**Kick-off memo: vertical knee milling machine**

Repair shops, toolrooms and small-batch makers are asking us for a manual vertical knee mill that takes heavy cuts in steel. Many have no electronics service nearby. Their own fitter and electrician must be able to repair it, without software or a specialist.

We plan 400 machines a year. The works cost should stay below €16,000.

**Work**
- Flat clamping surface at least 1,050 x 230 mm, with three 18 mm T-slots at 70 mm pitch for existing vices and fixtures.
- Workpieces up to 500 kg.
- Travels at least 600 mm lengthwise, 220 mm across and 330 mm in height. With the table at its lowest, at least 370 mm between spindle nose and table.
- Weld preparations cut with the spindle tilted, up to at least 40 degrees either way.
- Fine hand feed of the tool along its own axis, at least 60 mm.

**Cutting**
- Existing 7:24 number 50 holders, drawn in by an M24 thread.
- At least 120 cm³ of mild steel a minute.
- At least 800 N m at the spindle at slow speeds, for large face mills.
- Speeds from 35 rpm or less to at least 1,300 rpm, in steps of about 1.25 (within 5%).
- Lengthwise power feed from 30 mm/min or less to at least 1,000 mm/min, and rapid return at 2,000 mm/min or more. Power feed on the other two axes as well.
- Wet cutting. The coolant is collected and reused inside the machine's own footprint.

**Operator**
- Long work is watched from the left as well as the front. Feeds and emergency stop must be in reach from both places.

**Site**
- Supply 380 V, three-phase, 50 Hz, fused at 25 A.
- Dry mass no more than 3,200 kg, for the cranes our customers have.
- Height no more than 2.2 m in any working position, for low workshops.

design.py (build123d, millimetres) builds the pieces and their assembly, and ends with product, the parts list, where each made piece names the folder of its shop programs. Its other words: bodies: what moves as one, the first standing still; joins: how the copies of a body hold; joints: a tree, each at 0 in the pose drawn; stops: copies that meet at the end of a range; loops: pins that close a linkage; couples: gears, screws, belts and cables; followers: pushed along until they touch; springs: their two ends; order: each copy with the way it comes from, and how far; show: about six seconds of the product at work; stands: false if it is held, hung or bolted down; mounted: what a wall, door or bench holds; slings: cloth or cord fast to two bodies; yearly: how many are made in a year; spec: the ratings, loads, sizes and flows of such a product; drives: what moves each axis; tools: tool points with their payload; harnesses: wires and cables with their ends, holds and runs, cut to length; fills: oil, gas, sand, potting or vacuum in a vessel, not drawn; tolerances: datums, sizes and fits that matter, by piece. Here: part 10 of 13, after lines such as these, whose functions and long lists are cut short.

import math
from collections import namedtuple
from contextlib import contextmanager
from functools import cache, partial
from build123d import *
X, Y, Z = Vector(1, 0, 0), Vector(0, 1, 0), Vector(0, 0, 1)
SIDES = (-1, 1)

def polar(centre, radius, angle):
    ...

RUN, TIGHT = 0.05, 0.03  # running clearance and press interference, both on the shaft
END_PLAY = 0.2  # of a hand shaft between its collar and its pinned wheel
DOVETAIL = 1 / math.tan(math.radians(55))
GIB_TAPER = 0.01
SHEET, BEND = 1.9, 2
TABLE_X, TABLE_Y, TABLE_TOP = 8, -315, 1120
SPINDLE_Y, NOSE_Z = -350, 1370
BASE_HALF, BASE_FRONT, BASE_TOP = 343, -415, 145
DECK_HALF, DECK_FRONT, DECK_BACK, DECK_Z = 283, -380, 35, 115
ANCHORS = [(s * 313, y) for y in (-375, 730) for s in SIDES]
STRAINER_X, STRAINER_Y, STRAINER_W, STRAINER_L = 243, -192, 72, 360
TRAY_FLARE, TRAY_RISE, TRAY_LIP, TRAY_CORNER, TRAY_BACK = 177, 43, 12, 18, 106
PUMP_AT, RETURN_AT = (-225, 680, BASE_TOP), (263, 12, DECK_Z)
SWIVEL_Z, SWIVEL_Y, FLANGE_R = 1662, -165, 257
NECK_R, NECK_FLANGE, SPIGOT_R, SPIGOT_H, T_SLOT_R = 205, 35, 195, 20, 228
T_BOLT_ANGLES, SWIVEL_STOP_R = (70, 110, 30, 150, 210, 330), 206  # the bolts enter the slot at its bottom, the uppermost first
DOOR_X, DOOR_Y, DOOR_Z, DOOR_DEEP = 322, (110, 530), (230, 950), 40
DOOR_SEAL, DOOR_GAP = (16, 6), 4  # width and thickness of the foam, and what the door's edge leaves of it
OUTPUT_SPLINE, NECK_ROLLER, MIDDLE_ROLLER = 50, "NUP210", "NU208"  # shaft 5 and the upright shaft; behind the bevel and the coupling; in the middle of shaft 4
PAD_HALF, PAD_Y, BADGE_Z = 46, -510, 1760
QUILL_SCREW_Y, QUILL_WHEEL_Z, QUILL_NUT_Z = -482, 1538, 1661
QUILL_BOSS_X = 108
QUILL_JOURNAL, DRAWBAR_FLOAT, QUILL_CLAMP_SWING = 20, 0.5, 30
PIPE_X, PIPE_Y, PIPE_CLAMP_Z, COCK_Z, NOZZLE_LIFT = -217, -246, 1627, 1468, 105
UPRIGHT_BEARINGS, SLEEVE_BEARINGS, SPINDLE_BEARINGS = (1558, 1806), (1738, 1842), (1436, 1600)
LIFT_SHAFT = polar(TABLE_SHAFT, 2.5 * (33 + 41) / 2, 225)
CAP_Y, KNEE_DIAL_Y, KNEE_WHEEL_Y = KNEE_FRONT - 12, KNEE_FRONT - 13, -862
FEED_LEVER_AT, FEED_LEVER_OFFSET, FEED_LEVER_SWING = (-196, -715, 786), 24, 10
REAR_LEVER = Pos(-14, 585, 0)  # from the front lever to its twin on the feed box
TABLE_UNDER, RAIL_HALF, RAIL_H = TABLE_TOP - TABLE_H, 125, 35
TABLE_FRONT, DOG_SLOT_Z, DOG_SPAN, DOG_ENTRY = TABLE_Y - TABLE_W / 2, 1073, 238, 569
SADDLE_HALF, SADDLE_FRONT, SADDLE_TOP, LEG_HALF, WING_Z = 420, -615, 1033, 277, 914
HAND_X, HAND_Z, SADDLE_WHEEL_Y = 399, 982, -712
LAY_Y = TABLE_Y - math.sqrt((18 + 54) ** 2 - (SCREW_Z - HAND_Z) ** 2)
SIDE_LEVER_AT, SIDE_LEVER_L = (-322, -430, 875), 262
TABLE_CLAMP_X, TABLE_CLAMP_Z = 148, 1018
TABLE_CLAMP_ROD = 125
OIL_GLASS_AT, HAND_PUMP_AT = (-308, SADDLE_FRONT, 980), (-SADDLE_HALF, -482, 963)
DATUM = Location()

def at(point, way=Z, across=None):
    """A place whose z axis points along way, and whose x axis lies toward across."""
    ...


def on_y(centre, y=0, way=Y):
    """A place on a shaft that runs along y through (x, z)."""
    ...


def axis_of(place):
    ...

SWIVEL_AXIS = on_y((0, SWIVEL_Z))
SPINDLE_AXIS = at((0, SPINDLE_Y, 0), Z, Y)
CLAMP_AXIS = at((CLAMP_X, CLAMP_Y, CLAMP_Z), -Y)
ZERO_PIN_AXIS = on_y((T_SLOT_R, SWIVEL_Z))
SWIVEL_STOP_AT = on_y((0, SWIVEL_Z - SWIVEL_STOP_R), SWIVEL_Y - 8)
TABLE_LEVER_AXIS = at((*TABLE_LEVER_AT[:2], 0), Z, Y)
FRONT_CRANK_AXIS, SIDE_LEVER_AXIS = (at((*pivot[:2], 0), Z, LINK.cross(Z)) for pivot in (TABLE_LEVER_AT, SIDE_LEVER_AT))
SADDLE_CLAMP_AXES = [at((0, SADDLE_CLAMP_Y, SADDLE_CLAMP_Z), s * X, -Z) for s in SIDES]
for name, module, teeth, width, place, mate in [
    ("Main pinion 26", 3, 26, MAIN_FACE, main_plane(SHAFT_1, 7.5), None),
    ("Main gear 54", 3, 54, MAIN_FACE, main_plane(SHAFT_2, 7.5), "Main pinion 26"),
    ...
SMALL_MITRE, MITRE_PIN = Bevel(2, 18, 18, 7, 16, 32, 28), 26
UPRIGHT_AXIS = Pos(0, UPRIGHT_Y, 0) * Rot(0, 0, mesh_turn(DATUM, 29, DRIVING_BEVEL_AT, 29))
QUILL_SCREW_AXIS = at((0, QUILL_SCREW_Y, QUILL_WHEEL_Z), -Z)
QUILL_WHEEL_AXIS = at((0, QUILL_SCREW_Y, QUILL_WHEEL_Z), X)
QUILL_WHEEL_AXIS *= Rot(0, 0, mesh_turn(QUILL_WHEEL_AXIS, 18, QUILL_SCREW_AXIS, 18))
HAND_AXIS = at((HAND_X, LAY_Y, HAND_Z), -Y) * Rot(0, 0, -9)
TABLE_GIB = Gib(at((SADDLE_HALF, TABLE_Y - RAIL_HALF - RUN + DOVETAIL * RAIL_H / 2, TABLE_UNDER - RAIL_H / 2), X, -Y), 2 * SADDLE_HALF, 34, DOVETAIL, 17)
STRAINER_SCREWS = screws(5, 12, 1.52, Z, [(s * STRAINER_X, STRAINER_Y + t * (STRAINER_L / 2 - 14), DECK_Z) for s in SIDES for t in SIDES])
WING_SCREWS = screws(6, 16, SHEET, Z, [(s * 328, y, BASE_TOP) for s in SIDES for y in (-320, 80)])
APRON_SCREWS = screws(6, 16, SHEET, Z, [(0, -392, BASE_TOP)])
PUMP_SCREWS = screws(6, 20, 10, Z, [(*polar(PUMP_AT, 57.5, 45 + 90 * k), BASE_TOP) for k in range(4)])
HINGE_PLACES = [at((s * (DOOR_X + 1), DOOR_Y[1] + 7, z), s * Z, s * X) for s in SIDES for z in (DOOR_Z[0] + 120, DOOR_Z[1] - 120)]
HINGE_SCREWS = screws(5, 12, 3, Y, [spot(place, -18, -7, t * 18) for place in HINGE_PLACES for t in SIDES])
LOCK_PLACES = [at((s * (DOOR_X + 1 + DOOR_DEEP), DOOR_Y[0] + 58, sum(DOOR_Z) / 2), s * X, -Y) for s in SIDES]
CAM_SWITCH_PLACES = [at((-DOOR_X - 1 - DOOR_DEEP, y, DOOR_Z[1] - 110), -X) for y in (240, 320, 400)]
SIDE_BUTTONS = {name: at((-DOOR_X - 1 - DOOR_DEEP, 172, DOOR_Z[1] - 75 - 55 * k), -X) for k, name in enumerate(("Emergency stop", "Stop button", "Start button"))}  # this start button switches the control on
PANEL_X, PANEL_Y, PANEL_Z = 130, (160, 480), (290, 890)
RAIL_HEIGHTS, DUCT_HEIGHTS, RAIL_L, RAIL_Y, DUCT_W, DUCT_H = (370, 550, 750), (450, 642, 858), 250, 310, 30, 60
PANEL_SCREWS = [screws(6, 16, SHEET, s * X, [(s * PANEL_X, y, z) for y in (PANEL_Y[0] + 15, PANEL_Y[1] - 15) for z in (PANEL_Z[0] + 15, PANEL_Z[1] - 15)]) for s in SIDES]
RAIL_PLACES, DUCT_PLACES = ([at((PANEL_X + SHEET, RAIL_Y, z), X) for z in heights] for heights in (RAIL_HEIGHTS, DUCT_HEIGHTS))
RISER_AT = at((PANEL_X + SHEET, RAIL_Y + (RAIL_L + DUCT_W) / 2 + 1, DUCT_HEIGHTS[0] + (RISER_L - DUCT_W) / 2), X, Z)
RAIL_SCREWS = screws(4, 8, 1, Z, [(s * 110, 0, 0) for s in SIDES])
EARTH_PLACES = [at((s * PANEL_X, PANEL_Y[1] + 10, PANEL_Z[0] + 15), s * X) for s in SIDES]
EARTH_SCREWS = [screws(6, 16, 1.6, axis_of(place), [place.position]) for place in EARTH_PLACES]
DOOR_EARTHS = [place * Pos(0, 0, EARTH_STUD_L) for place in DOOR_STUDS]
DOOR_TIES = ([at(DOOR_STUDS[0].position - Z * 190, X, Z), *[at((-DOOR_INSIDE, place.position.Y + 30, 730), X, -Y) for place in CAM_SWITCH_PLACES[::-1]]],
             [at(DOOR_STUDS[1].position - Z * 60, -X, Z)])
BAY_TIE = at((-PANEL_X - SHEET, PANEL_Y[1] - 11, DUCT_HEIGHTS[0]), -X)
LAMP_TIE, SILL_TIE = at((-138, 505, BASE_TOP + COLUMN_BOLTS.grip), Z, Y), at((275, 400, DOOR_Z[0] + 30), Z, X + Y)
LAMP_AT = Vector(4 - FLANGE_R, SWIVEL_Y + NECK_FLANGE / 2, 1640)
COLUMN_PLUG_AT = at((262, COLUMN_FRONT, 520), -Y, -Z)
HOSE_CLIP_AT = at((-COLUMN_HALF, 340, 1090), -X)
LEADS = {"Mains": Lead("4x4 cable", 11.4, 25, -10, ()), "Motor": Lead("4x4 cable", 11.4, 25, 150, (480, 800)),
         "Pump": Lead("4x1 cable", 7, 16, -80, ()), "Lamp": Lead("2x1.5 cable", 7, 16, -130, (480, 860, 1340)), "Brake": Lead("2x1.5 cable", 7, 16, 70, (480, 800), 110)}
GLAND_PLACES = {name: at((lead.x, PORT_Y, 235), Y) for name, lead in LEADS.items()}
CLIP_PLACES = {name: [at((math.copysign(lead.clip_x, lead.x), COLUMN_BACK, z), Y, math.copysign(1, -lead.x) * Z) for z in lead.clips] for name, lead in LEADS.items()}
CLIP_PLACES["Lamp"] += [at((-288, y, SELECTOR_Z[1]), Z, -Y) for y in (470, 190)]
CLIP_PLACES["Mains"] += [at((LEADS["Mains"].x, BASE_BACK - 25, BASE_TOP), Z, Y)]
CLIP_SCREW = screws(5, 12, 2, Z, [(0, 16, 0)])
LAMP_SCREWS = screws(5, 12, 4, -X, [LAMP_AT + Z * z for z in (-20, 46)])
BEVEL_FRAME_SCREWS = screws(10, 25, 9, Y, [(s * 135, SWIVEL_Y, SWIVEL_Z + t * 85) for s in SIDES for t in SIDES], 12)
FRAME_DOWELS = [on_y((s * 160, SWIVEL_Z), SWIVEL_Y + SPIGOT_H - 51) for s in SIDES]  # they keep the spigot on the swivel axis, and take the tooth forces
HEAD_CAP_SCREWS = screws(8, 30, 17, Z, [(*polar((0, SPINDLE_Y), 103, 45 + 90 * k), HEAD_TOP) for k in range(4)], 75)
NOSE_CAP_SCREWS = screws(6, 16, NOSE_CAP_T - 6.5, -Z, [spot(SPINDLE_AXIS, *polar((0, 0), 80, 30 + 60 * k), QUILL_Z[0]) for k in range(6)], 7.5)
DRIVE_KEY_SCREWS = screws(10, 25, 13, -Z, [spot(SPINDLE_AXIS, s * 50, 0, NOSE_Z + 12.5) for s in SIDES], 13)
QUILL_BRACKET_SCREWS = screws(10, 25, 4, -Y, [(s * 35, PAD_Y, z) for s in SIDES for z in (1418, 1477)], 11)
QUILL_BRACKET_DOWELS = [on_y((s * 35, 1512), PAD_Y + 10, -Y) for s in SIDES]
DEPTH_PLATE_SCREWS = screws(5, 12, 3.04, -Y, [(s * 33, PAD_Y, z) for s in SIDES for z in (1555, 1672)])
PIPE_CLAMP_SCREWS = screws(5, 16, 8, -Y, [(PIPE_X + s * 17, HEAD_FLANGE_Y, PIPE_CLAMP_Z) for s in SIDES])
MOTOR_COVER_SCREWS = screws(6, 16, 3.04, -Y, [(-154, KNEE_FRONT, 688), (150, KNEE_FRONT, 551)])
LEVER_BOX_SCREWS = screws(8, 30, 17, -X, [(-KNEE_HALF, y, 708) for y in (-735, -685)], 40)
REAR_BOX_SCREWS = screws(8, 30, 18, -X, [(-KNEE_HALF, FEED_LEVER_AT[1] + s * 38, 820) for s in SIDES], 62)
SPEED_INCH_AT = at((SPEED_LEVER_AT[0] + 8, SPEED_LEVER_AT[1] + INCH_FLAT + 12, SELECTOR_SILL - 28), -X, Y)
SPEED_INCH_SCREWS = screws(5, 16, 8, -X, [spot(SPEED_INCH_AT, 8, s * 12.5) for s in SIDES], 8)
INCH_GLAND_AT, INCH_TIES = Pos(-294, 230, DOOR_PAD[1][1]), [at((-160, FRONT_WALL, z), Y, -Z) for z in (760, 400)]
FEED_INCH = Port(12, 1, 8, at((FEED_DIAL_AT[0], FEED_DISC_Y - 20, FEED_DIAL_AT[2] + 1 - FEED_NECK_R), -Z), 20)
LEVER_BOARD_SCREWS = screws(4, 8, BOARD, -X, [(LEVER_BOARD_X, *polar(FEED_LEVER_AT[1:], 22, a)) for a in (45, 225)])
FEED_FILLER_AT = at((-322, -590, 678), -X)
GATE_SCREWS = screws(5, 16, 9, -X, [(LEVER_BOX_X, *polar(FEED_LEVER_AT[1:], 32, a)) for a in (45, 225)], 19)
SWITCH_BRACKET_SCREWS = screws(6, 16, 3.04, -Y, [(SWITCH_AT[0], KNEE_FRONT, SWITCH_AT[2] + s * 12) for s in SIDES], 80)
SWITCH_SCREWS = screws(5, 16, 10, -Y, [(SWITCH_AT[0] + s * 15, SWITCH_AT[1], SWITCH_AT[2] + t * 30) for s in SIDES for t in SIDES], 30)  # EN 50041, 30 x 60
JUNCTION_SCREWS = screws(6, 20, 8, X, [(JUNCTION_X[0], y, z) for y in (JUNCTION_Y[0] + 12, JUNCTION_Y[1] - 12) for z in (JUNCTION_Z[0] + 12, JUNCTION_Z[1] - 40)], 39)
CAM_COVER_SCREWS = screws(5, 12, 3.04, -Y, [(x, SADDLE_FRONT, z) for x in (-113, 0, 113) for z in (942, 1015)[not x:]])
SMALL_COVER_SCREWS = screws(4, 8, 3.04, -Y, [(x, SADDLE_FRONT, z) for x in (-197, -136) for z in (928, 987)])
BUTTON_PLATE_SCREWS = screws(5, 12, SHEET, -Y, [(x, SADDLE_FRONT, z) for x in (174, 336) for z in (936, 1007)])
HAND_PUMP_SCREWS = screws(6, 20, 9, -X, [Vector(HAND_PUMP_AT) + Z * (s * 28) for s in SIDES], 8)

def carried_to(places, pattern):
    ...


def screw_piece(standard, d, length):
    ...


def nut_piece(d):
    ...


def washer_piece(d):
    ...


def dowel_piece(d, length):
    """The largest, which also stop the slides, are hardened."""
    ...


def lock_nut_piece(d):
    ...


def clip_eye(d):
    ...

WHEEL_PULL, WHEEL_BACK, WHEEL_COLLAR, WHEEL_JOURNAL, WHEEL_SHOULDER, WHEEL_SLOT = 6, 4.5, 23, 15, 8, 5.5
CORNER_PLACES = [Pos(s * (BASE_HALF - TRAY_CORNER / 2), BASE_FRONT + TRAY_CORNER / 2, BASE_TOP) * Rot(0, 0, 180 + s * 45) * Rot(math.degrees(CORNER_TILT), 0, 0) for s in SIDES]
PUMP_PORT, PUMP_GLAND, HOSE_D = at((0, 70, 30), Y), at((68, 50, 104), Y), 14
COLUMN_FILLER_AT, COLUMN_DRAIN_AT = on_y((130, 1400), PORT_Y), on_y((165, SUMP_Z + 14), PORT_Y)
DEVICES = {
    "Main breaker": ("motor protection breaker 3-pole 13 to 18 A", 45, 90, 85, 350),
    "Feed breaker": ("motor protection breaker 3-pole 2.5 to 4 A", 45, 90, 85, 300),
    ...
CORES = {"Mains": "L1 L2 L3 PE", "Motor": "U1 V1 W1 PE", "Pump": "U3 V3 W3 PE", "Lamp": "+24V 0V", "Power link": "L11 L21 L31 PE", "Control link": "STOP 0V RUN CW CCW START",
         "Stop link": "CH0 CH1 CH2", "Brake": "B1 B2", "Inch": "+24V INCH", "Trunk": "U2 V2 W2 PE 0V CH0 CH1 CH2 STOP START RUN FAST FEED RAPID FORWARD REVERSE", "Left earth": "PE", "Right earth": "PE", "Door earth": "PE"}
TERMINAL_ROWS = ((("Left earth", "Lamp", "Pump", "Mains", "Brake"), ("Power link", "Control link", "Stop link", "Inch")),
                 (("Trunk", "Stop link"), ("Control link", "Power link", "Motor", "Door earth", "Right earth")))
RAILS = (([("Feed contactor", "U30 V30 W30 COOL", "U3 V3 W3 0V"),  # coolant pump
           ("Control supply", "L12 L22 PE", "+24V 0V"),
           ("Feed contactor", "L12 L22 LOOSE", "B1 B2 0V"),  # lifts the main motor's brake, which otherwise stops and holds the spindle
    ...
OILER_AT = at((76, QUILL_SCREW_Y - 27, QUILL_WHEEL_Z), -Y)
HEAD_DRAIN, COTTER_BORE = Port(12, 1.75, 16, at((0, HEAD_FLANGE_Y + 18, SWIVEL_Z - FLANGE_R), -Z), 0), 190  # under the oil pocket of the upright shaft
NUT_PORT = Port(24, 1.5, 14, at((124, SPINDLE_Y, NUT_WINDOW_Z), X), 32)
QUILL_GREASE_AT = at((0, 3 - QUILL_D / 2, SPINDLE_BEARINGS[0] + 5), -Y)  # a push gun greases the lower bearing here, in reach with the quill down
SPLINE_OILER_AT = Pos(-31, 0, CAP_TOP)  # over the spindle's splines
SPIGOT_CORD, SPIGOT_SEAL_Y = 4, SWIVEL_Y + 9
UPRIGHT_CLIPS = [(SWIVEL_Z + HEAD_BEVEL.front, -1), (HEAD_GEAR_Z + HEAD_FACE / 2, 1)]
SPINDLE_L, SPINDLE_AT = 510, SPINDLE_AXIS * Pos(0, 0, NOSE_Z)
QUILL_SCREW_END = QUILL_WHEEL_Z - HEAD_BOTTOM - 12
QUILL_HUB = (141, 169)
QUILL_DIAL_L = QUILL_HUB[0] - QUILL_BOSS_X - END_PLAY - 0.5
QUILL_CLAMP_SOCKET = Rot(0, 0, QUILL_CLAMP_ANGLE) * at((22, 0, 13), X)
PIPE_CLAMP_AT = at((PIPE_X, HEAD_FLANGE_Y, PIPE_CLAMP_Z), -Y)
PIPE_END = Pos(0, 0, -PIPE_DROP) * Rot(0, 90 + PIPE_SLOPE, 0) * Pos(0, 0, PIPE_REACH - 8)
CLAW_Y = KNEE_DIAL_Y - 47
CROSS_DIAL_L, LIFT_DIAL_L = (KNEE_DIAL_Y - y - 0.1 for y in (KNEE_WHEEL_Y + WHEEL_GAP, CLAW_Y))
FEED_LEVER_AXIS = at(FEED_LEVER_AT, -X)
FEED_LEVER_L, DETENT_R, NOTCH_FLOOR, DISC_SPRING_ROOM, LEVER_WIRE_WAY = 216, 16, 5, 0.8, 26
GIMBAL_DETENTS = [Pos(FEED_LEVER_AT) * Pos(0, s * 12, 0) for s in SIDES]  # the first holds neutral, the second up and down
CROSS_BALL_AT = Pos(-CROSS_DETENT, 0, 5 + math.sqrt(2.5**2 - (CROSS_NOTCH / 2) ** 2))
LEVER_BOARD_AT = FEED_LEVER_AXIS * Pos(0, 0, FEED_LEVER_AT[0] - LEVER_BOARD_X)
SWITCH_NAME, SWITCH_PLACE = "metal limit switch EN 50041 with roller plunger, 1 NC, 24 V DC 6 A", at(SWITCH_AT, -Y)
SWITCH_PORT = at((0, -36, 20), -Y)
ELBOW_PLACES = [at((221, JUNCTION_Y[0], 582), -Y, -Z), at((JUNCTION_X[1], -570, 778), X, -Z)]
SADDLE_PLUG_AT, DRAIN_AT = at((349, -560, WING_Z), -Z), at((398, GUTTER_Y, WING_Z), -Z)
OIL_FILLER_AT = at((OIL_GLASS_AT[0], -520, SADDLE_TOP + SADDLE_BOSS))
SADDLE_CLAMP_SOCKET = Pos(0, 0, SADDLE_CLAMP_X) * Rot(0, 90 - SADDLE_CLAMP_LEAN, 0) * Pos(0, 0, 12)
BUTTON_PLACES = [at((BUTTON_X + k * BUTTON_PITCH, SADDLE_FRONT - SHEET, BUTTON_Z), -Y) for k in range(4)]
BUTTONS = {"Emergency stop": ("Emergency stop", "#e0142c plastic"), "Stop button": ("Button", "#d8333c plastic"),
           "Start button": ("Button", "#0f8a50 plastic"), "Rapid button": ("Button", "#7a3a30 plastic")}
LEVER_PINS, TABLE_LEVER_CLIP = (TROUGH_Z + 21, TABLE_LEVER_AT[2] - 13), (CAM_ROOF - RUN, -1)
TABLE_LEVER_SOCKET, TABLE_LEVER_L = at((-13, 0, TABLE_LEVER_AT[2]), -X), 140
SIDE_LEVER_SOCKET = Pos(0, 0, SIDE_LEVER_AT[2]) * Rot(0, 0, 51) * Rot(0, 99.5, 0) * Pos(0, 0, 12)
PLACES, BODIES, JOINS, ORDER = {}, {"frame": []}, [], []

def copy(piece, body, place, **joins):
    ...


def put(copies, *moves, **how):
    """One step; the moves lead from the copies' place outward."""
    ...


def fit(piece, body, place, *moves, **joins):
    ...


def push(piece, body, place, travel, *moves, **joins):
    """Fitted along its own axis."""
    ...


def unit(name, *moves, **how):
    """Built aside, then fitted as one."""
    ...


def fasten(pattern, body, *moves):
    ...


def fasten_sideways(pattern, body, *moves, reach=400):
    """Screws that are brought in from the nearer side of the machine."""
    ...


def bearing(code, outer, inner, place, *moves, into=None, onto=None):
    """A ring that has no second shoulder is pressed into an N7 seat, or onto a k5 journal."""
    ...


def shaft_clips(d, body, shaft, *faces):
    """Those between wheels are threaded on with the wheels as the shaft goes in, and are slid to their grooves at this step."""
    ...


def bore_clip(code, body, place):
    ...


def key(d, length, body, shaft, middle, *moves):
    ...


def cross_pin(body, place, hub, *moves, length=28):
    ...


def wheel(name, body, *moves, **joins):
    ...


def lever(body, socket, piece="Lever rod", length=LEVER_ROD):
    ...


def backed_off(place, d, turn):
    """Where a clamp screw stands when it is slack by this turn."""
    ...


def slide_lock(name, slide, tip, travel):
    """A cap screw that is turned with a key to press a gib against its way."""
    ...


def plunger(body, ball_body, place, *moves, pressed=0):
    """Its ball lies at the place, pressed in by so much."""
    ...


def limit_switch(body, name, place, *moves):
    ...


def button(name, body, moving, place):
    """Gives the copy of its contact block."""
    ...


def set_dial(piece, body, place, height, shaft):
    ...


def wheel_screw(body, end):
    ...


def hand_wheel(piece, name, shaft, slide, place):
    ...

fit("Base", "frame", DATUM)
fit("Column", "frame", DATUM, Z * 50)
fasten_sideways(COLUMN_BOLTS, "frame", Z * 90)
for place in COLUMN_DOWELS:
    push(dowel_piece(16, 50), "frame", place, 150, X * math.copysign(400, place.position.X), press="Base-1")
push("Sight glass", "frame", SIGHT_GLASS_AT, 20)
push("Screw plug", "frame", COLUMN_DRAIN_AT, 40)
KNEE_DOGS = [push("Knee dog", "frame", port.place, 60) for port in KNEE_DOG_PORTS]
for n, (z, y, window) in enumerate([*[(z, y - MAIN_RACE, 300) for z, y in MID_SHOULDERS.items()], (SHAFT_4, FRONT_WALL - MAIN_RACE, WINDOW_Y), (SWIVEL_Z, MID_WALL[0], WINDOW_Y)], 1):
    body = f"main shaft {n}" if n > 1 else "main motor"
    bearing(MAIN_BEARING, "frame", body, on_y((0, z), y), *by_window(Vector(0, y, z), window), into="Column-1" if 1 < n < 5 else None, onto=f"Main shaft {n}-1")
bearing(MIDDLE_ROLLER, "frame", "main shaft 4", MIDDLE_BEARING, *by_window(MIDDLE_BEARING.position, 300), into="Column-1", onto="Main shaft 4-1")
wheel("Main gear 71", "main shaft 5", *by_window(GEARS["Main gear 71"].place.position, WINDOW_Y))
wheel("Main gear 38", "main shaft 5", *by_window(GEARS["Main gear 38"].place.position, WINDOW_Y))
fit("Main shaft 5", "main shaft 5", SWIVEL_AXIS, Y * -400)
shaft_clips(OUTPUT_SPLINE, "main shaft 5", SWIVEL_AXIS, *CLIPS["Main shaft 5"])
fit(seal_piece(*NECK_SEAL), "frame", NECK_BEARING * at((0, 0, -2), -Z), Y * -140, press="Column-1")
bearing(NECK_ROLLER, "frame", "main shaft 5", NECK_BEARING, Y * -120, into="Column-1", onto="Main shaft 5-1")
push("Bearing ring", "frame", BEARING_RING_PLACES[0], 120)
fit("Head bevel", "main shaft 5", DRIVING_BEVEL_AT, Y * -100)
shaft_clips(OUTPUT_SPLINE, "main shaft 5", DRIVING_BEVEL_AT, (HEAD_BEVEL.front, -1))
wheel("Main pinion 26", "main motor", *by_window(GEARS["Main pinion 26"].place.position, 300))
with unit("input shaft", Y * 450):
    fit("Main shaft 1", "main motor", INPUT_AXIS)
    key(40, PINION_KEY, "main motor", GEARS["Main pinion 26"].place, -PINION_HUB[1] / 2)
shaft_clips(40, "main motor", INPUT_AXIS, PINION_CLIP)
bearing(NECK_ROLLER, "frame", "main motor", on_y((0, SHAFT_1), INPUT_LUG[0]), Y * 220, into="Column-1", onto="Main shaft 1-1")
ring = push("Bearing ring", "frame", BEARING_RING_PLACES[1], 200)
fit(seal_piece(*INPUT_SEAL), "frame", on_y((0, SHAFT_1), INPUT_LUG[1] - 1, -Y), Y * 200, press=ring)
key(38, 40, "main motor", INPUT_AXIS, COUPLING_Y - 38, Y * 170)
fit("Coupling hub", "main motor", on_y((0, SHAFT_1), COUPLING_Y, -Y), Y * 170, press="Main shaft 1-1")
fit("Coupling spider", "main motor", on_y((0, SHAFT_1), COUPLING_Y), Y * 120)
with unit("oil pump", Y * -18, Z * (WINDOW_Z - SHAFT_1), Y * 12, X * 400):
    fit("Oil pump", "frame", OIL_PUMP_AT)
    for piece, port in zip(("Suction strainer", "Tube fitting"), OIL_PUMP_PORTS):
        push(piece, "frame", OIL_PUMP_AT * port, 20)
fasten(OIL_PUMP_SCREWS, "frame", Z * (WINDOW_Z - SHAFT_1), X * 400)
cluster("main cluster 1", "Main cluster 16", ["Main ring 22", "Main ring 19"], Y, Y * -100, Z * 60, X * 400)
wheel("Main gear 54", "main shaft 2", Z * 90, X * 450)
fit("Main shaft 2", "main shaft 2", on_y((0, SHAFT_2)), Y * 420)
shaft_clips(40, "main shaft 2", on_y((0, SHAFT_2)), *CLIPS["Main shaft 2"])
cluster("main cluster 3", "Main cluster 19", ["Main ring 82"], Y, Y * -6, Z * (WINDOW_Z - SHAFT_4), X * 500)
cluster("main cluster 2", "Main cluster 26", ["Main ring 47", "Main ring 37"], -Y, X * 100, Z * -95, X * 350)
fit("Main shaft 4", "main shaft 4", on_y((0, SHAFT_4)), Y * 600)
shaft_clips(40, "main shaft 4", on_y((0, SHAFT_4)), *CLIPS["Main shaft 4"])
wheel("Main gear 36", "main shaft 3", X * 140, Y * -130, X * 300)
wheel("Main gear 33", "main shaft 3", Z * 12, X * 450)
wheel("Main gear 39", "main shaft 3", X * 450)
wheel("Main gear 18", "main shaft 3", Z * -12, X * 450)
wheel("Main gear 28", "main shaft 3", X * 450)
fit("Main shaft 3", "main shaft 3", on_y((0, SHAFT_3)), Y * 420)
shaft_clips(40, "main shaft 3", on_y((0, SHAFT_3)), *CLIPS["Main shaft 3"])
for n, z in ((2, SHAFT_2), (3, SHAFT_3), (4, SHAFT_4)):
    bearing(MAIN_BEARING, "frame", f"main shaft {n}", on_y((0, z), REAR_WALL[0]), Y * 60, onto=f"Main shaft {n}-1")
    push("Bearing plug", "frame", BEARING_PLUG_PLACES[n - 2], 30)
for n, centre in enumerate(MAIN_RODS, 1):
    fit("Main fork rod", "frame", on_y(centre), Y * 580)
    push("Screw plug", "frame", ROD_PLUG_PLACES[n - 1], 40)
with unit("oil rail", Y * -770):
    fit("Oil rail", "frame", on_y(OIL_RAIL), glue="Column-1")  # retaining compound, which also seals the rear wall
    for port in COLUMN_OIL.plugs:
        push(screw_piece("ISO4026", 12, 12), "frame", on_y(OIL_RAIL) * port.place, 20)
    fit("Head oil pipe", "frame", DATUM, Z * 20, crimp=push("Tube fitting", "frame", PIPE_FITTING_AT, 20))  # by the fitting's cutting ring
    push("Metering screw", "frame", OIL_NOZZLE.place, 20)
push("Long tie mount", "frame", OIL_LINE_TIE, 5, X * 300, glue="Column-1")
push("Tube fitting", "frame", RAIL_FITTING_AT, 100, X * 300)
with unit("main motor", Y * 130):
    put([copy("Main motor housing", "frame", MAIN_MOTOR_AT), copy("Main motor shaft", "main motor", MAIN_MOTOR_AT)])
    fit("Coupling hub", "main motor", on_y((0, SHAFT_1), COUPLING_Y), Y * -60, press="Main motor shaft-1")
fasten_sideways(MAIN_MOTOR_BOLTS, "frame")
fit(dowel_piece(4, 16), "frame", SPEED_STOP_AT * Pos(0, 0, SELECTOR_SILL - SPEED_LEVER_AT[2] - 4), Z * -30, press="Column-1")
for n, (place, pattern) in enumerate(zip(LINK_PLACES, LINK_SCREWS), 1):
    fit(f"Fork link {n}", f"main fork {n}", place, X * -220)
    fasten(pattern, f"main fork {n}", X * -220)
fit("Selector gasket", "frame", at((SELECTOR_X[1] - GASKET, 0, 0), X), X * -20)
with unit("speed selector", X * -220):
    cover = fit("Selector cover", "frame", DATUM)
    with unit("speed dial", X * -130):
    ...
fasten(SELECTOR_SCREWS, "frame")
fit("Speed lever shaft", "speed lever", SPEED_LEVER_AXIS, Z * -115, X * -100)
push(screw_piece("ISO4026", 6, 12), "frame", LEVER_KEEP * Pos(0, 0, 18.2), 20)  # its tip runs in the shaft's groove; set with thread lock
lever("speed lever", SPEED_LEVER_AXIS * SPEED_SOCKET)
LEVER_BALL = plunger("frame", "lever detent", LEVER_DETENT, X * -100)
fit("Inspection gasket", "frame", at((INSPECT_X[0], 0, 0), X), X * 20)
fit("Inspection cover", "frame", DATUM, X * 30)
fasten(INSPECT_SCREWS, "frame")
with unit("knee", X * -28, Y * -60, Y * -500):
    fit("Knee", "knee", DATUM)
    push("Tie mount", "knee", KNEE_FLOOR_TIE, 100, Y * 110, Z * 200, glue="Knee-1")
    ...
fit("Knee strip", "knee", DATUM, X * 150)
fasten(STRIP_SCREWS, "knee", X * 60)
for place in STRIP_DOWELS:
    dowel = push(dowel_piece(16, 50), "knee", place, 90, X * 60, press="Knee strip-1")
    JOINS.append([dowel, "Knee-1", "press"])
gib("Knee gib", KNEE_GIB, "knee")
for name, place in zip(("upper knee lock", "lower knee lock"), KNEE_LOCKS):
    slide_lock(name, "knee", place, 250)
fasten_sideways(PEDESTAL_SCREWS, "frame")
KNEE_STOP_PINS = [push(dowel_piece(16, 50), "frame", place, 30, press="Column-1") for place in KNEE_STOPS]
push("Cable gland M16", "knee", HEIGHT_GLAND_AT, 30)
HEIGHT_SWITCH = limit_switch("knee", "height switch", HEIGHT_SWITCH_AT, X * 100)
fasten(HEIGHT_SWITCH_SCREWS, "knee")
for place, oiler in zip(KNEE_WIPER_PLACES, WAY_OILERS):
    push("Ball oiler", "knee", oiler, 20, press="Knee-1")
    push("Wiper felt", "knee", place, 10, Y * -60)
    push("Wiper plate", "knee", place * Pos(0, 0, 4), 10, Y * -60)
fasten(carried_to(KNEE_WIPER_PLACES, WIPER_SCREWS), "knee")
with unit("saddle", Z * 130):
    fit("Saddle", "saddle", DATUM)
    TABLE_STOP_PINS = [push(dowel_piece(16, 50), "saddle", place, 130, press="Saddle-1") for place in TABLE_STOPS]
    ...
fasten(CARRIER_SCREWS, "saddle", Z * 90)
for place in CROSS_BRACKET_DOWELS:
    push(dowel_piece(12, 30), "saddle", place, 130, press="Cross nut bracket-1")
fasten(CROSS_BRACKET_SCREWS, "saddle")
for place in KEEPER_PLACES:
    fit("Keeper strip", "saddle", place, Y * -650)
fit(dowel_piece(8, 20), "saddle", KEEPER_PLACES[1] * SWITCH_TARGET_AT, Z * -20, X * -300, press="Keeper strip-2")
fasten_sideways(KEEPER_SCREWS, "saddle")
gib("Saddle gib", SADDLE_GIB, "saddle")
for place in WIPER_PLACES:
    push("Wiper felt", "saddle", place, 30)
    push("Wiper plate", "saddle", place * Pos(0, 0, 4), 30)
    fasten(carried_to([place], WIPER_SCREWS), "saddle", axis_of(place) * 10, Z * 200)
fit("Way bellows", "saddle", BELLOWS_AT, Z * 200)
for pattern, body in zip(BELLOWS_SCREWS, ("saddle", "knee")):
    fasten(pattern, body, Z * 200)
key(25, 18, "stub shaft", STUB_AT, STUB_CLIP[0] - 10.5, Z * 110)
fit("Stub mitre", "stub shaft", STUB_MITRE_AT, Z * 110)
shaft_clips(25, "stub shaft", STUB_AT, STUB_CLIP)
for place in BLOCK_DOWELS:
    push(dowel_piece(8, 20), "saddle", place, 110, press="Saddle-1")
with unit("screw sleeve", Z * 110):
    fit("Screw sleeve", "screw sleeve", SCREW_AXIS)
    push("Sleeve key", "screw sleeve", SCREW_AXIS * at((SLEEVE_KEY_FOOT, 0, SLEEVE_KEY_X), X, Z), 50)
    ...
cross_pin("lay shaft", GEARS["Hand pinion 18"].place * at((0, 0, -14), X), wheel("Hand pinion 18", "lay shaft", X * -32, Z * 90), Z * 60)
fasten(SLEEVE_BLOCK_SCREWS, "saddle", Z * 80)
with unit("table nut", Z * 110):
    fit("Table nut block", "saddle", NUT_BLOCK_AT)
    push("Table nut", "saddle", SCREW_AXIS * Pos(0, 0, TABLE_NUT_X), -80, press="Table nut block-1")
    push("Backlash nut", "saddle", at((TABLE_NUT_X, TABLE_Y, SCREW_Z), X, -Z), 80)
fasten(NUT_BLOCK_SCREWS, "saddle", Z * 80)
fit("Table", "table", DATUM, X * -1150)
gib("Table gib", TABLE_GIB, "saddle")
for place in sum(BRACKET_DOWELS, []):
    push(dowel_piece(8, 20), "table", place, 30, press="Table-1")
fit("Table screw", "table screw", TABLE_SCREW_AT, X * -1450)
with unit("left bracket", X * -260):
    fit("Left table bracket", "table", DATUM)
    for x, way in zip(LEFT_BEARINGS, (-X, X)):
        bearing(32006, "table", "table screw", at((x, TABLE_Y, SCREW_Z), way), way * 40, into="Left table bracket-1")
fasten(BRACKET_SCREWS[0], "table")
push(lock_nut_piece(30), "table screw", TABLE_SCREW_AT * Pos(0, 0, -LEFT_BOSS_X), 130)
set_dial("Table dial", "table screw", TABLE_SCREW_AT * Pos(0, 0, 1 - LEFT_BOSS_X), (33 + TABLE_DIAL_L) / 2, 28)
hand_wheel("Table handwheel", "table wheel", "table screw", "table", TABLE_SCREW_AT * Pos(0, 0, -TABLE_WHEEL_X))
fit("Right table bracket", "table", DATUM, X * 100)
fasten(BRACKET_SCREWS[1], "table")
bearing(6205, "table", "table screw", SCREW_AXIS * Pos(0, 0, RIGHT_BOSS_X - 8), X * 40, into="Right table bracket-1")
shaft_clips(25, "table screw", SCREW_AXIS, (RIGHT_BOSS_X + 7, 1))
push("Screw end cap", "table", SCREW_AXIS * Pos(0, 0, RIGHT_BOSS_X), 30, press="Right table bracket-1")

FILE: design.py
for s in SIDES:
    place = on_y((TABLE_X + s * DOG_SPAN, DOG_SLOT_Z), TABLE_FRONT, -Y)
    fit("Dog nut", "table", place, X * (s * (DOG_ENTRY - DOG_SPAN)), Y * -30)
    push("Trip dog", "table", place, 20)
    push(screw_piece("ISO4762", 8, 20), "table", place * Pos(0, 0, 6), 30)

# Controls on the saddle and the knee
for s, axis, body in zip(SIDES, SADDLE_CLAMP_AXES, ("left saddle clamp", "right saddle clamp")):
    with unit(body, X * (s * 260)):
        push("Clamp shoe", body, axis, -20, press=fit("Saddle clamp screw", body, axis))
    lever(body, axis * SADDLE_CLAMP_SOCKET)
    gib_back = TABLE_Y - RAIL_HALF - RUN + DOVETAIL * (TABLE_CLAMP_Z - 3 - TABLE_UNDER + RAIL_H) - TABLE_GIB.thick + GIB_TAPER * (SADDLE_HALF - s * TABLE_CLAMP_X)
    place = on_y((s * TABLE_CLAMP_X, TABLE_CLAMP_Z), gib_back, -Y)
    push("Table clamp rod", "saddle", place, 190)
    slide_lock(body.replace("saddle clamp", "table lock"), "saddle", place * Pos(0, 0, TABLE_CLAMP_ROD), 60)
cross_pin("table lever", TABLE_LEVER_AXIS * at((0, 0, LEVER_PINS[1]), Y), push("Table lever hub", "table lever", TABLE_LEVER_AXIS, 80))
lever("table lever", TABLE_LEVER_AXIS * TABLE_LEVER_SOCKET, "Table lever rod", TABLE_LEVER_L)
push("Saddle plug", "saddle", SADDLE_PLUG_AT, 20)
for piece, pattern in (("Cam cover", CAM_COVER_SCREWS), ("Small cover", SMALL_COVER_SCREWS)):
    fit(piece, "saddle", DATUM, Y * -20)
    fasten(pattern, "saddle")
with unit("button panel", Y * -70):
    fit("Button plate", "saddle", DATUM)
    BUTTON_CONTACTS = [button(name, "saddle", name.lower(), place) for name, place in zip(BUTTONS, BUTTON_PLACES)]
fasten(BUTTON_PLATE_SCREWS, "saddle")
push("Way oil glass", "saddle", at(OIL_GLASS_AT, -Y), 20)
push("Oil filler", "saddle", OIL_FILLER_AT, 20)
put([copy("Hand pump body", "saddle", at(HAND_PUMP_AT, -X)), copy("Hand pump plunger", "oil plunger", at(HAND_PUMP_AT, -X))], X * -100)
fasten(HAND_PUMP_SCREWS, "saddle")
push("Hand pump knob", "oil plunger", at(HAND_PUMP_AT, -X), 20)
push("Drain nipple", "saddle", DRAIN_AT, 20)
hand_wheel("Front handwheel", "saddle wheel", "hand shaft", "saddle", HAND_AXIS * Pos(0, 0, LAY_Y - SADDLE_WHEEL_Y))

fit("Motor cover", "knee", DATUM, Y * -20)
fasten(MOTOR_COVER_SCREWS, "knee")
set_dial("Lift dial", "lift shaft", on_y(LIFT_SHAFT, KNEE_DIAL_Y, -Y), (35 + LIFT_DIAL_L) / 2, 25)
cross_pin("lift shaft", on_y(LIFT_SHAFT, CLAW_Y, -Y) * at((0, 0, 7), -X), push("Crank claw", "lift shaft", on_y(LIFT_SHAFT, CLAW_Y, -Y), 80), length=40)
fit("Switch bracket", "knee", DATUM, Y * -140)
fasten(SWITCH_BRACKET_SCREWS, "knee")
put([copy("Crank switch body", "knee", SWITCH_PLACE), copy("Crank switch plunger", "crank switch", SWITCH_PLACE)], Y * -80)
fasten(SWITCH_SCREWS, "knee")
SWITCH_GLAND_AT = SWITCH_PLACE * SWITCH_PORT
SWITCH_GLAND = push("Cable gland M16", "knee", SWITCH_GLAND_AT, 20)
set_dial("Cross dial", "cross screw", CROSS_AXIS * Pos(0, 0, -KNEE_DIAL_Y), (37 + CROSS_DIAL_L) / 2, WHEEL_COLLAR - RUN)
hand_wheel("Front handwheel", "cross wheel", "cross screw", "knee", CROSS_AXIS * Pos(0, 0, -KNEE_WHEEL_Y))
BALL_PLACES, FEED_BALLS = {tag: place * Pos(0, 0, DETENT_R + lift) for tag, place, lift in zip(("neutral", "thrown"), GIMBAL_DETENTS, (1.5, 2.5))}, {}
FEED_LEVERS = {"front": (DATUM, "Lever box", LEVER_BOX_SCREWS), "rear": (REAR_LEVER, "Rear lever box", REAR_BOX_SCREWS)}
for name, (shift, piece, pattern) in FEED_LEVERS.items():
    with unit(f"{name} lever box", Z * 10, X * -20, Y * -10, X * -500):
        box = fit(piece, "knee", shift)
        with unit(f"{name} feed lever", X * 280):
            gimbal = fit("Lever gimbal", f"{name} gimbal", shift * Pos(FEED_LEVER_AT))
            push("Feed lever", f"{name} feed lever", shift * FEED_LEVER_AXIS, 30)
            fit("Disc spring", f"{name} gimbal", shift * Pos(FEED_LEVER_AT) * Pos(-FEED_LEVER_OFFSET, 0, 4 + DISC_SPRING_ROOM), Y * 30)
            push(dowel_piece(6, 24), f"{name} gimbal", shift * Pos(FEED_LEVER_AT) * Pos(-FEED_LEVER_OFFSET, 0, -12), 30, press=gimbal)
            FEED_BALLS[name, "cross"] = plunger(f"{name} gimbal", f"{name} cross detent", shift * Pos(FEED_LEVER_AT) * CROSS_BALL_AT)
        push(dowel_piece(14, 100), "knee", shift * at(FEED_LEVER_AT, -Y) * Pos(0, 0, -41), 110, press=box)
        for pressed, (tag, place) in enumerate(BALL_PLACES.items()):
            FEED_BALLS[name, tag] = plunger("knee", f"{name} {tag} detent", shift * place, pressed=pressed)
        push("Lever board", "knee", shift * LEVER_BOARD_AT, 200)
        fasten(carried_to([shift], LEVER_BOARD_SCREWS), "knee", X * -20)
        push("Lever gate", "knee", shift * FEED_LEVER_AXIS, 190)
        fasten(carried_to([shift], GATE_SCREWS), "knee")
        push("Ball knob", f"{name} feed lever", shift * FEED_LEVER_AXIS * Pos(0, 0, FEED_LEVER_L), 20)
    fasten(carried_to([shift], pattern), "knee", X * -700)
push("Oil filler", "knee", FEED_FILLER_AT, 200)
push("Feed inch switch", "knee", FEED_INCH.place, 20, X * -200)
lever("side lever", SIDE_LEVER_AXIS * SIDE_LEVER_SOCKET, "Side lever rod", SIDE_LEVER_L)
with unit("junction box", X * 120):
    fit("Junction box", "knee", DATUM)
    for place in ELBOW_PLACES:
        push("Elbow plug", "knee", place, 20)
fasten(JUNCTION_SCREWS, "knee")
push("Elbow plug", "frame", COLUMN_PLUG_AT, 20, X * 300)

# Head
SWIVEL_STOP = push(dowel_piece(8, 20), "frame", SWIVEL_STOP_AT, -30, press="Column-1")

with unit("head", Y * -120):
    fit("Head housing", "head", DATUM)
    for angle in T_BOLT_ANGLES:
        x, z = polar((0, SWIVEL_Z), T_SLOT_R, angle)
        to_entry = (angle + 270) % 360 - 180
        put([copy("Swivel bolt", "frame", at((x, SWIVEL_Y - 12, z), Y, (x, 0, z - SWIVEL_Z)))], Y * 40, turn={"at": [0, SWIVEL_Y, SWIVEL_Z], "axis": [0, 1, 0], "angle": to_entry})
    with unit("bevel frame", Y * 130):
        fit("Bevel frame", "head", DATUM)
        bearing("NUP2206", "head", "upright shaft", UPRIGHT_AXIS * Pos(0, 0, UPRIGHT_BEARINGS[0]), Z * 40, Y * -100, onto="Upright shaft-1")
        fit("Head bevel", "upright shaft", UPRIGHT_AXIS * Pos(0, 0, SWIVEL_Z), Y * -150)
        wheel("Head gear 40", "upright shaft", Y * -180)
        fit("Upright shaft", "upright shaft", UPRIGHT_AXIS, Z * 310)
        shaft_clips(OUTPUT_SPLINE, "upright shaft", UPRIGHT_AXIS, *UPRIGHT_CLIPS)
        bearing("NUP2206", "head", "upright shaft", UPRIGHT_AXIS * Pos(0, 0, UPRIGHT_BEARINGS[1]), Z * 70, into="Bevel frame-1", onto="Upright shaft-1")
        bore_clip("NUP2206", "head", UPRIGHT_AXIS * Pos(0, 0, UPRIGHT_BEARINGS[1]))
    fasten(BEVEL_FRAME_SCREWS, "head")  # on flange sealant
    for place in FRAME_DOWELS:
        JOINS.append([push(dowel_piece(16, 50), "head", place, 60, press="Head housing-1"), "Bevel frame-1", "press"])
    put([copy("Spigot seal", "head", SWIVEL_AXIS * Pos(0, 0, SPIGOT_SEAL_Y))], in_place="opened")
    push("End seal", "head", CLAMP_AXIS * Pos(0, 0, -COTTER_BORE), 200, press="Head housing-1")
    push(screw_piece("ISO4026", 12, 12), "head", HEAD_DRAIN.place, 20)
    bearing(6014, "head", "drive sleeve", SPINDLE_AXIS * Pos(0, 0, SLEEVE_BEARINGS[0]), Z * 130, into="Head housing-1", onto="Drive sleeve-1")
    wheel("Drive sleeve", "drive sleeve", Z * 130)
    bearing(6014, "head", "drive sleeve", SPINDLE_AXIS * Pos(0, 0, SLEEVE_BEARINGS[1]), Z * 40, into="Head cap-1", onto="Drive sleeve-1")
    push("Rear cotter", "head", CLAMP_AXIS, 200)
    push("Front cotter", "head", CLAMP_AXIS, 140)
    with unit("quill", Z * -520):
        fit("Spindle", "spindle", SPINDLE_AT)
        bearing(32018, "quill", "spindle", at((0, SPINDLE_Y, SPINDLE_BEARINGS[0]), -Z), Z * 480, into="Quill-1", onto="Spindle-1")
        fit("Quill", "quill", SPINDLE_AXIS, Z * 480)
        bearing(32014, "quill", "spindle", SPINDLE_AXIS * Pos(0, 0, SPINDLE_BEARINGS[1]), Z * 280, into="Quill-1")
        push(lock_nut_piece(70), "spindle", SPINDLE_AXIS * Pos(0, 0, SPINDLE_BEARINGS[1] + 25), 260)
        push("Ball oiler", "quill", SPINDLE_AXIS * QUILL_GREASE_AT, 20, press="Quill-1")
        fit("Nose cap", "quill", SPINDLE_AXIS, Z * -40)
        fasten(NOSE_CAP_SCREWS, "quill")
        put([copy("Drive key", "spindle", SPINDLE_AT * Rot(0, 0, angle)) for angle in (0, 180)], Z * -20)
        fasten(DRIVE_KEY_SCREWS, "spindle")
        push("Drawbar", "drawbar", SPINDLE_AT, 400)
        push("Drawbar retainer", "spindle", SPINDLE_AT * Pos(0, 0, SPINDLE_L), 70)
    with unit("quill screw", Y * -110):
        fit("Quill screw", "quill screw", QUILL_SCREW_AXIS)
        fit("Quill nut", "quill", Pos(0, QUILL_SCREW_Y, QUILL_NUT_Z), Z * 50)
        cross_pin("quill screw", QUILL_SCREW_AXIS * at((0, 0, MITRE_PIN), X), push("Small mitre", "quill screw", QUILL_SCREW_AXIS, 140))
        fit("Quill screw bracket", "head", DATUM, Z * -130)
        push("Large washer", "quill screw", QUILL_SCREW_AXIS * Pos(0, 0, QUILL_SCREW_END + END_PLAY), 30)
        push("Nylon insert nut", "quill screw", QUILL_SCREW_AXIS * Pos(0, 0, QUILL_SCREW_END + END_PLAY + 3), 30)
    fasten(QUILL_BRACKET_SCREWS, "head")
    for place in QUILL_BRACKET_DOWELS:
        push(dowel_piece(6, 24), "head", place, 40, press="Head housing-1")
    with unit("quill wheel shaft", X * 110):
        fit("Quill wheel shaft", "quill wheel", QUILL_WHEEL_AXIS)
        cross_pin("quill wheel", QUILL_WHEEL_AXIS * at((0, 0, MITRE_PIN), X), push("Small mitre", "quill wheel", QUILL_WHEEL_AXIS, -30))
        push("Quill wheel bush", "head", QUILL_WHEEL_AXIS, 150, press="Head housing-1")
    set_dial("Quill dial", "quill wheel", QUILL_WHEEL_AXIS * Pos(0, 0, QUILL_BOSS_X + END_PLAY), (20 + QUILL_DIAL_L) / 2, QUILL_JOURNAL - RUN)
    key(16, 16, "quill wheel", QUILL_WHEEL_AXIS, sum(QUILL_HUB) / 2 - 3)
    push("Quill handwheel", "quill wheel", QUILL_WHEEL_AXIS * Pos(0, 0, QUILL_HUB[0]), 60)
    wheel_screw("quill wheel", QUILL_WHEEL_AXIS * Pos(0, 0, QUILL_HUB[1]))
    push("Ball oiler", "head", OILER_AT, 15, press="Head housing-1")
    fit("Depth plate", "head", DATUM, Y * -20)
    fasten(DEPTH_PLATE_SCREWS, "head")
    push("Depth pointer", "quill", on_y((0, QUILL_NUT_Z), QUILL_SCREW_Y - 26, -Y), 20)
    push("Name plate", "head", on_y((0, BADGE_Z), PAD_Y, -Y), 10, glue="Head housing-1")
    QUILL_CLAMP_AT = backed_off(CLAMP_AXIS, 16, QUILL_CLAMP_SWING)
    push("Quill clamp screw", "quill clamp", QUILL_CLAMP_AT, 190)
    lever("quill clamp", QUILL_CLAMP_AT * QUILL_CLAMP_SOCKET)
    fit("Head cap", "head", SPINDLE_AXIS, Z * 100)
    fasten(HEAD_CAP_SCREWS, "head")
    push("Ball oiler", "head", SPINDLE_AXIS * SPLINE_OILER_AT, 20, press="Head cap-1")
    push("Screw plug", "head", NUT_PORT.place, 30)
    push("Pipe clamp", "head", PIPE_CLAMP_AT, 20)
    fasten(PIPE_CLAMP_SCREWS, "head")
    with unit("nozzle", Z * -220):
        fit("Coolant cock", "nozzle", Pos(PIPE_X, PIPE_Y, COCK_Z))
        push("Nozzle rod", "nozzle", Pos(PIPE_X, PIPE_Y, COCK_Z + 42), 20)
        push("Nozzle pipe", "nozzle", Pos(PIPE_X, PIPE_Y, COCK_Z), -20)
        push("Nozzle tip", "nozzle", Pos(PIPE_X, PIPE_Y, COCK_Z) * PIPE_END, 20)
    NOZZLE_SCREW = push(screw_piece("ISO4762", 8, 20), "head", at((PIPE_X, PIPE_Y - 7 + RUN / 2 - 20, PIPE_CLAMP_Z), -Y), 20)
for angle in T_BOLT_ANGLES:
    place = on_y(polar((0, SWIVEL_Z), T_SLOT_R, angle), SWIVEL_Y + NECK_FLANGE)
    push(washer_piece(16), "frame", place, 40)
    push(nut_piece(16), "frame", place * Pos(0, 0, 3), 40)
push("Zero pin", "zero pin", ZERO_PIN_AXIS, -90)

# Electrical bays and doors
INCH_SWITCH = limit_switch("frame", "inch switch", SPEED_INCH_AT, Y * 5, X * -100)
fasten(SPEED_INCH_SCREWS, "frame")
INCH_GLAND = push("Cable gland M16", "frame", INCH_GLAND_AT, 20, X * -100)
for place in INCH_TIES:
    push("Long tie mount", "frame", place, 100, X * -250, glue="Column-1")
Device = namedtuple("Device", "copy place rail upper lower")
BAY_SIDES, BAYS, EARTH_BOLTS, DOOR_BOLTS = (Pos(0, sum(PANEL_Y), 0) * Rot(0, 0, 180), DATUM), ([], []), [], []
for k, (s, door, side) in enumerate(zip(SIDES, ("left door", "right door"), BAY_SIDES)):
    rows = [("Terminal row", " - ".join(CORES[cable] for cable in cables), "") for cables in TERMINAL_ROWS[k]]
    push("Long tie mount", "frame", (LAMP_TIE, SILL_TIE)[k], 90, Y * -70, X * (s * 250), glue="Column-1")
    with unit(f"{door} panel", X * (s * 220)):
        panel = fit("Electrical panel", "frame", side)
        if s < 0:
            push("Tie mount", "frame", BAY_TIE, 20, glue=panel)
        for piece, place in (*[("Wiring duct", place) for place in DUCT_PLACES], ("Riser duct", RISER_AT)):
            push(piece, "frame", side * place, 70)
            fasten(carried_to([side * place], RAIL_SCREWS), "frame")
        for n, (row, devices) in enumerate(zip(RAIL_PLACES, (rows, *RAILS[k]))):
            rail, along = push("Din rail", "frame", side * row, 70), -RAIL_L / 2
            fasten(carried_to([side * row], RAIL_SCREWS), "frame")
            for piece, upper, lower in devices:
                place = side * row * Pos(along + DEVICES[piece][1] / 2, 0, 0)
                BAYS[k].append(Device(push(piece, "frame", place, 140, snap=rail), place, n, upper.split(), lower.split()))
                along += DEVICES[piece][1] + 2
    fasten(PANEL_SCREWS[k], "frame", X * (s * 200))
    push(washer_piece(6), "frame", EARTH_PLACES[k], 220)
    EARTH_BOLTS.append(push(screw_piece("ISO4762", 6, 16), "frame", EARTH_PLACES[k] * Pos(0, 0, EARTH_SCREWS[k].grip), 220))
    fit("Door gasket", "frame", at((s * DOOR_X - DOOR_SEAL[1] * (s < 0), 0, 0), X), X * (s * 60), glue="Column-1")
    with unit(door, Y * 15, X * (s * 90)):
        pan = fit(door.capitalize(), door, DATUM)
        for place in HINGE_PLACES[2 * k:2 * k + 2]:
            put([copy("Hinge fixed leaf", "frame", place), copy("Hinge door leaf", door, place, weld=pan)], Y * 20)
        put([copy("Lock body", door, LOCK_PLACES[k]), copy("Lock barrel", f"{door} lock", LOCK_PLACES[k])], X * (s * 70))
        push("Panel nut", door, LOCK_PLACES[k] * Pos(0, 0, -SHEET - 6), -65)
        push("Lock tongue", f"{door} lock", LOCK_PLACES[k], -80)
        for place in CAM_SWITCH_PLACES if s < 0 else ():
            push("Cam switch knob", door, place, 20)
            push("Cam switch body", door, place, -50)
        if s < 0:
            SIDE_CONTACTS = [button(name, door, f"side {name.lower()}", place) for name, place in SIDE_BUTTONS.items()]
        for place in DOOR_TIES[k]:
            push("Tie mount", door, place, 60, glue=pan)
        push("Earth stud", door, DOOR_EARTHS[k], 60, weld=pan)
        push(washer_piece(6), door, DOOR_EARTHS[k], 60)
        DOOR_BOLTS.append(push(screw_piece("ISO4762", 6, 16), door, DOOR_EARTHS[k] * Pos(0, 0, EARTH_SCREWS[k].grip), 60))
fasten(HINGE_SCREWS, "frame")

# Tray, coolant and lamp
put([copy("Strainer", "frame", Pos(s * STRAINER_X, STRAINER_Y, DECK_Z)) for s in SIDES], Z * 40, Y * -500)
fasten_sideways(STRAINER_SCREWS, "frame", Z * 50)
with unit("tray", Z * 3, Y * -560):
    apron = fit("Tray apron", "frame", DATUM)
    for s, piece, corner in zip(SIDES, ("Left tray wing", "Right tray wing"), CORNER_PLACES):
        wing = fit(piece, "frame", DATUM, Z * 20, weld=apron)
        JOINS.append([fit("Tray corner", "frame", corner, Z * -20, weld=apron), wing, "weld"])
        fit("Tray end", "frame", Pos(s * BASE_HALF, TRAY_BACK + SHEET / 2, BASE_TOP) * Rot(0, 0, 90 - s * 90), Y * 20, weld=wing)
fasten_sideways(WING_SCREWS, "frame", Z * 50)
fasten(APRON_SCREWS, "frame", Z * 50, Y * -560)
for x, y in ANCHORS:
    push("Anchor stud", "frame", Pos(x, y, 0), 150)
    push("Large washer", "frame", Pos(x, y, BASE_TOP), 120)
    push("Nylon insert nut", "frame", Pos(x, y, BASE_TOP + 3), 120)
push("Drain nipple", "frame", at(RETURN_AT), 100, X * 400)
push("Hose clip", "frame", HOSE_CLIP_AT, 120)
fasten(carried_to([HOSE_CLIP_AT], CLIP_SCREW), "frame", X * -120)
push("Oil filler", "frame", COLUMN_FILLER_AT, 40)
LEAD_HOLDS = {}
for name, lead in LEADS.items():
    LEAD_HOLDS[name] = {"gland": (push(f"Cable gland M{lead.gland}", "frame", GLAND_PLACES[name], 30, Z * 100, Y * 300), GLAND_PLACES[name] * Pos(0, 0, 10))}
    for n, place in enumerate(CLIP_PLACES[name], 1):
        LEAD_HOLDS[name][f"clip {n}"] = push(f"Cable clip {lead.d:.0f}", "frame", place, 30, X * math.copysign(200, place.position.X)), place * clip_eye(lead.d)
        fasten(carried_to([place], CLIP_SCREW), "frame", axis_of(place) * 20, X * math.copysign(200, place.position.X))
push("Coolant pump", "frame", at(PUMP_AT), 130)
fasten(PUMP_SCREWS, "frame")
PUMP_OUTLET = at(PUMP_AT) * PUMP_PORT
push("Pump nipple", "frame", PUMP_OUTLET, 20)
fit("Work lamp", "frame", Pos(LAMP_AT), X * -20)
fasten(LAMP_SCREWS, "frame")
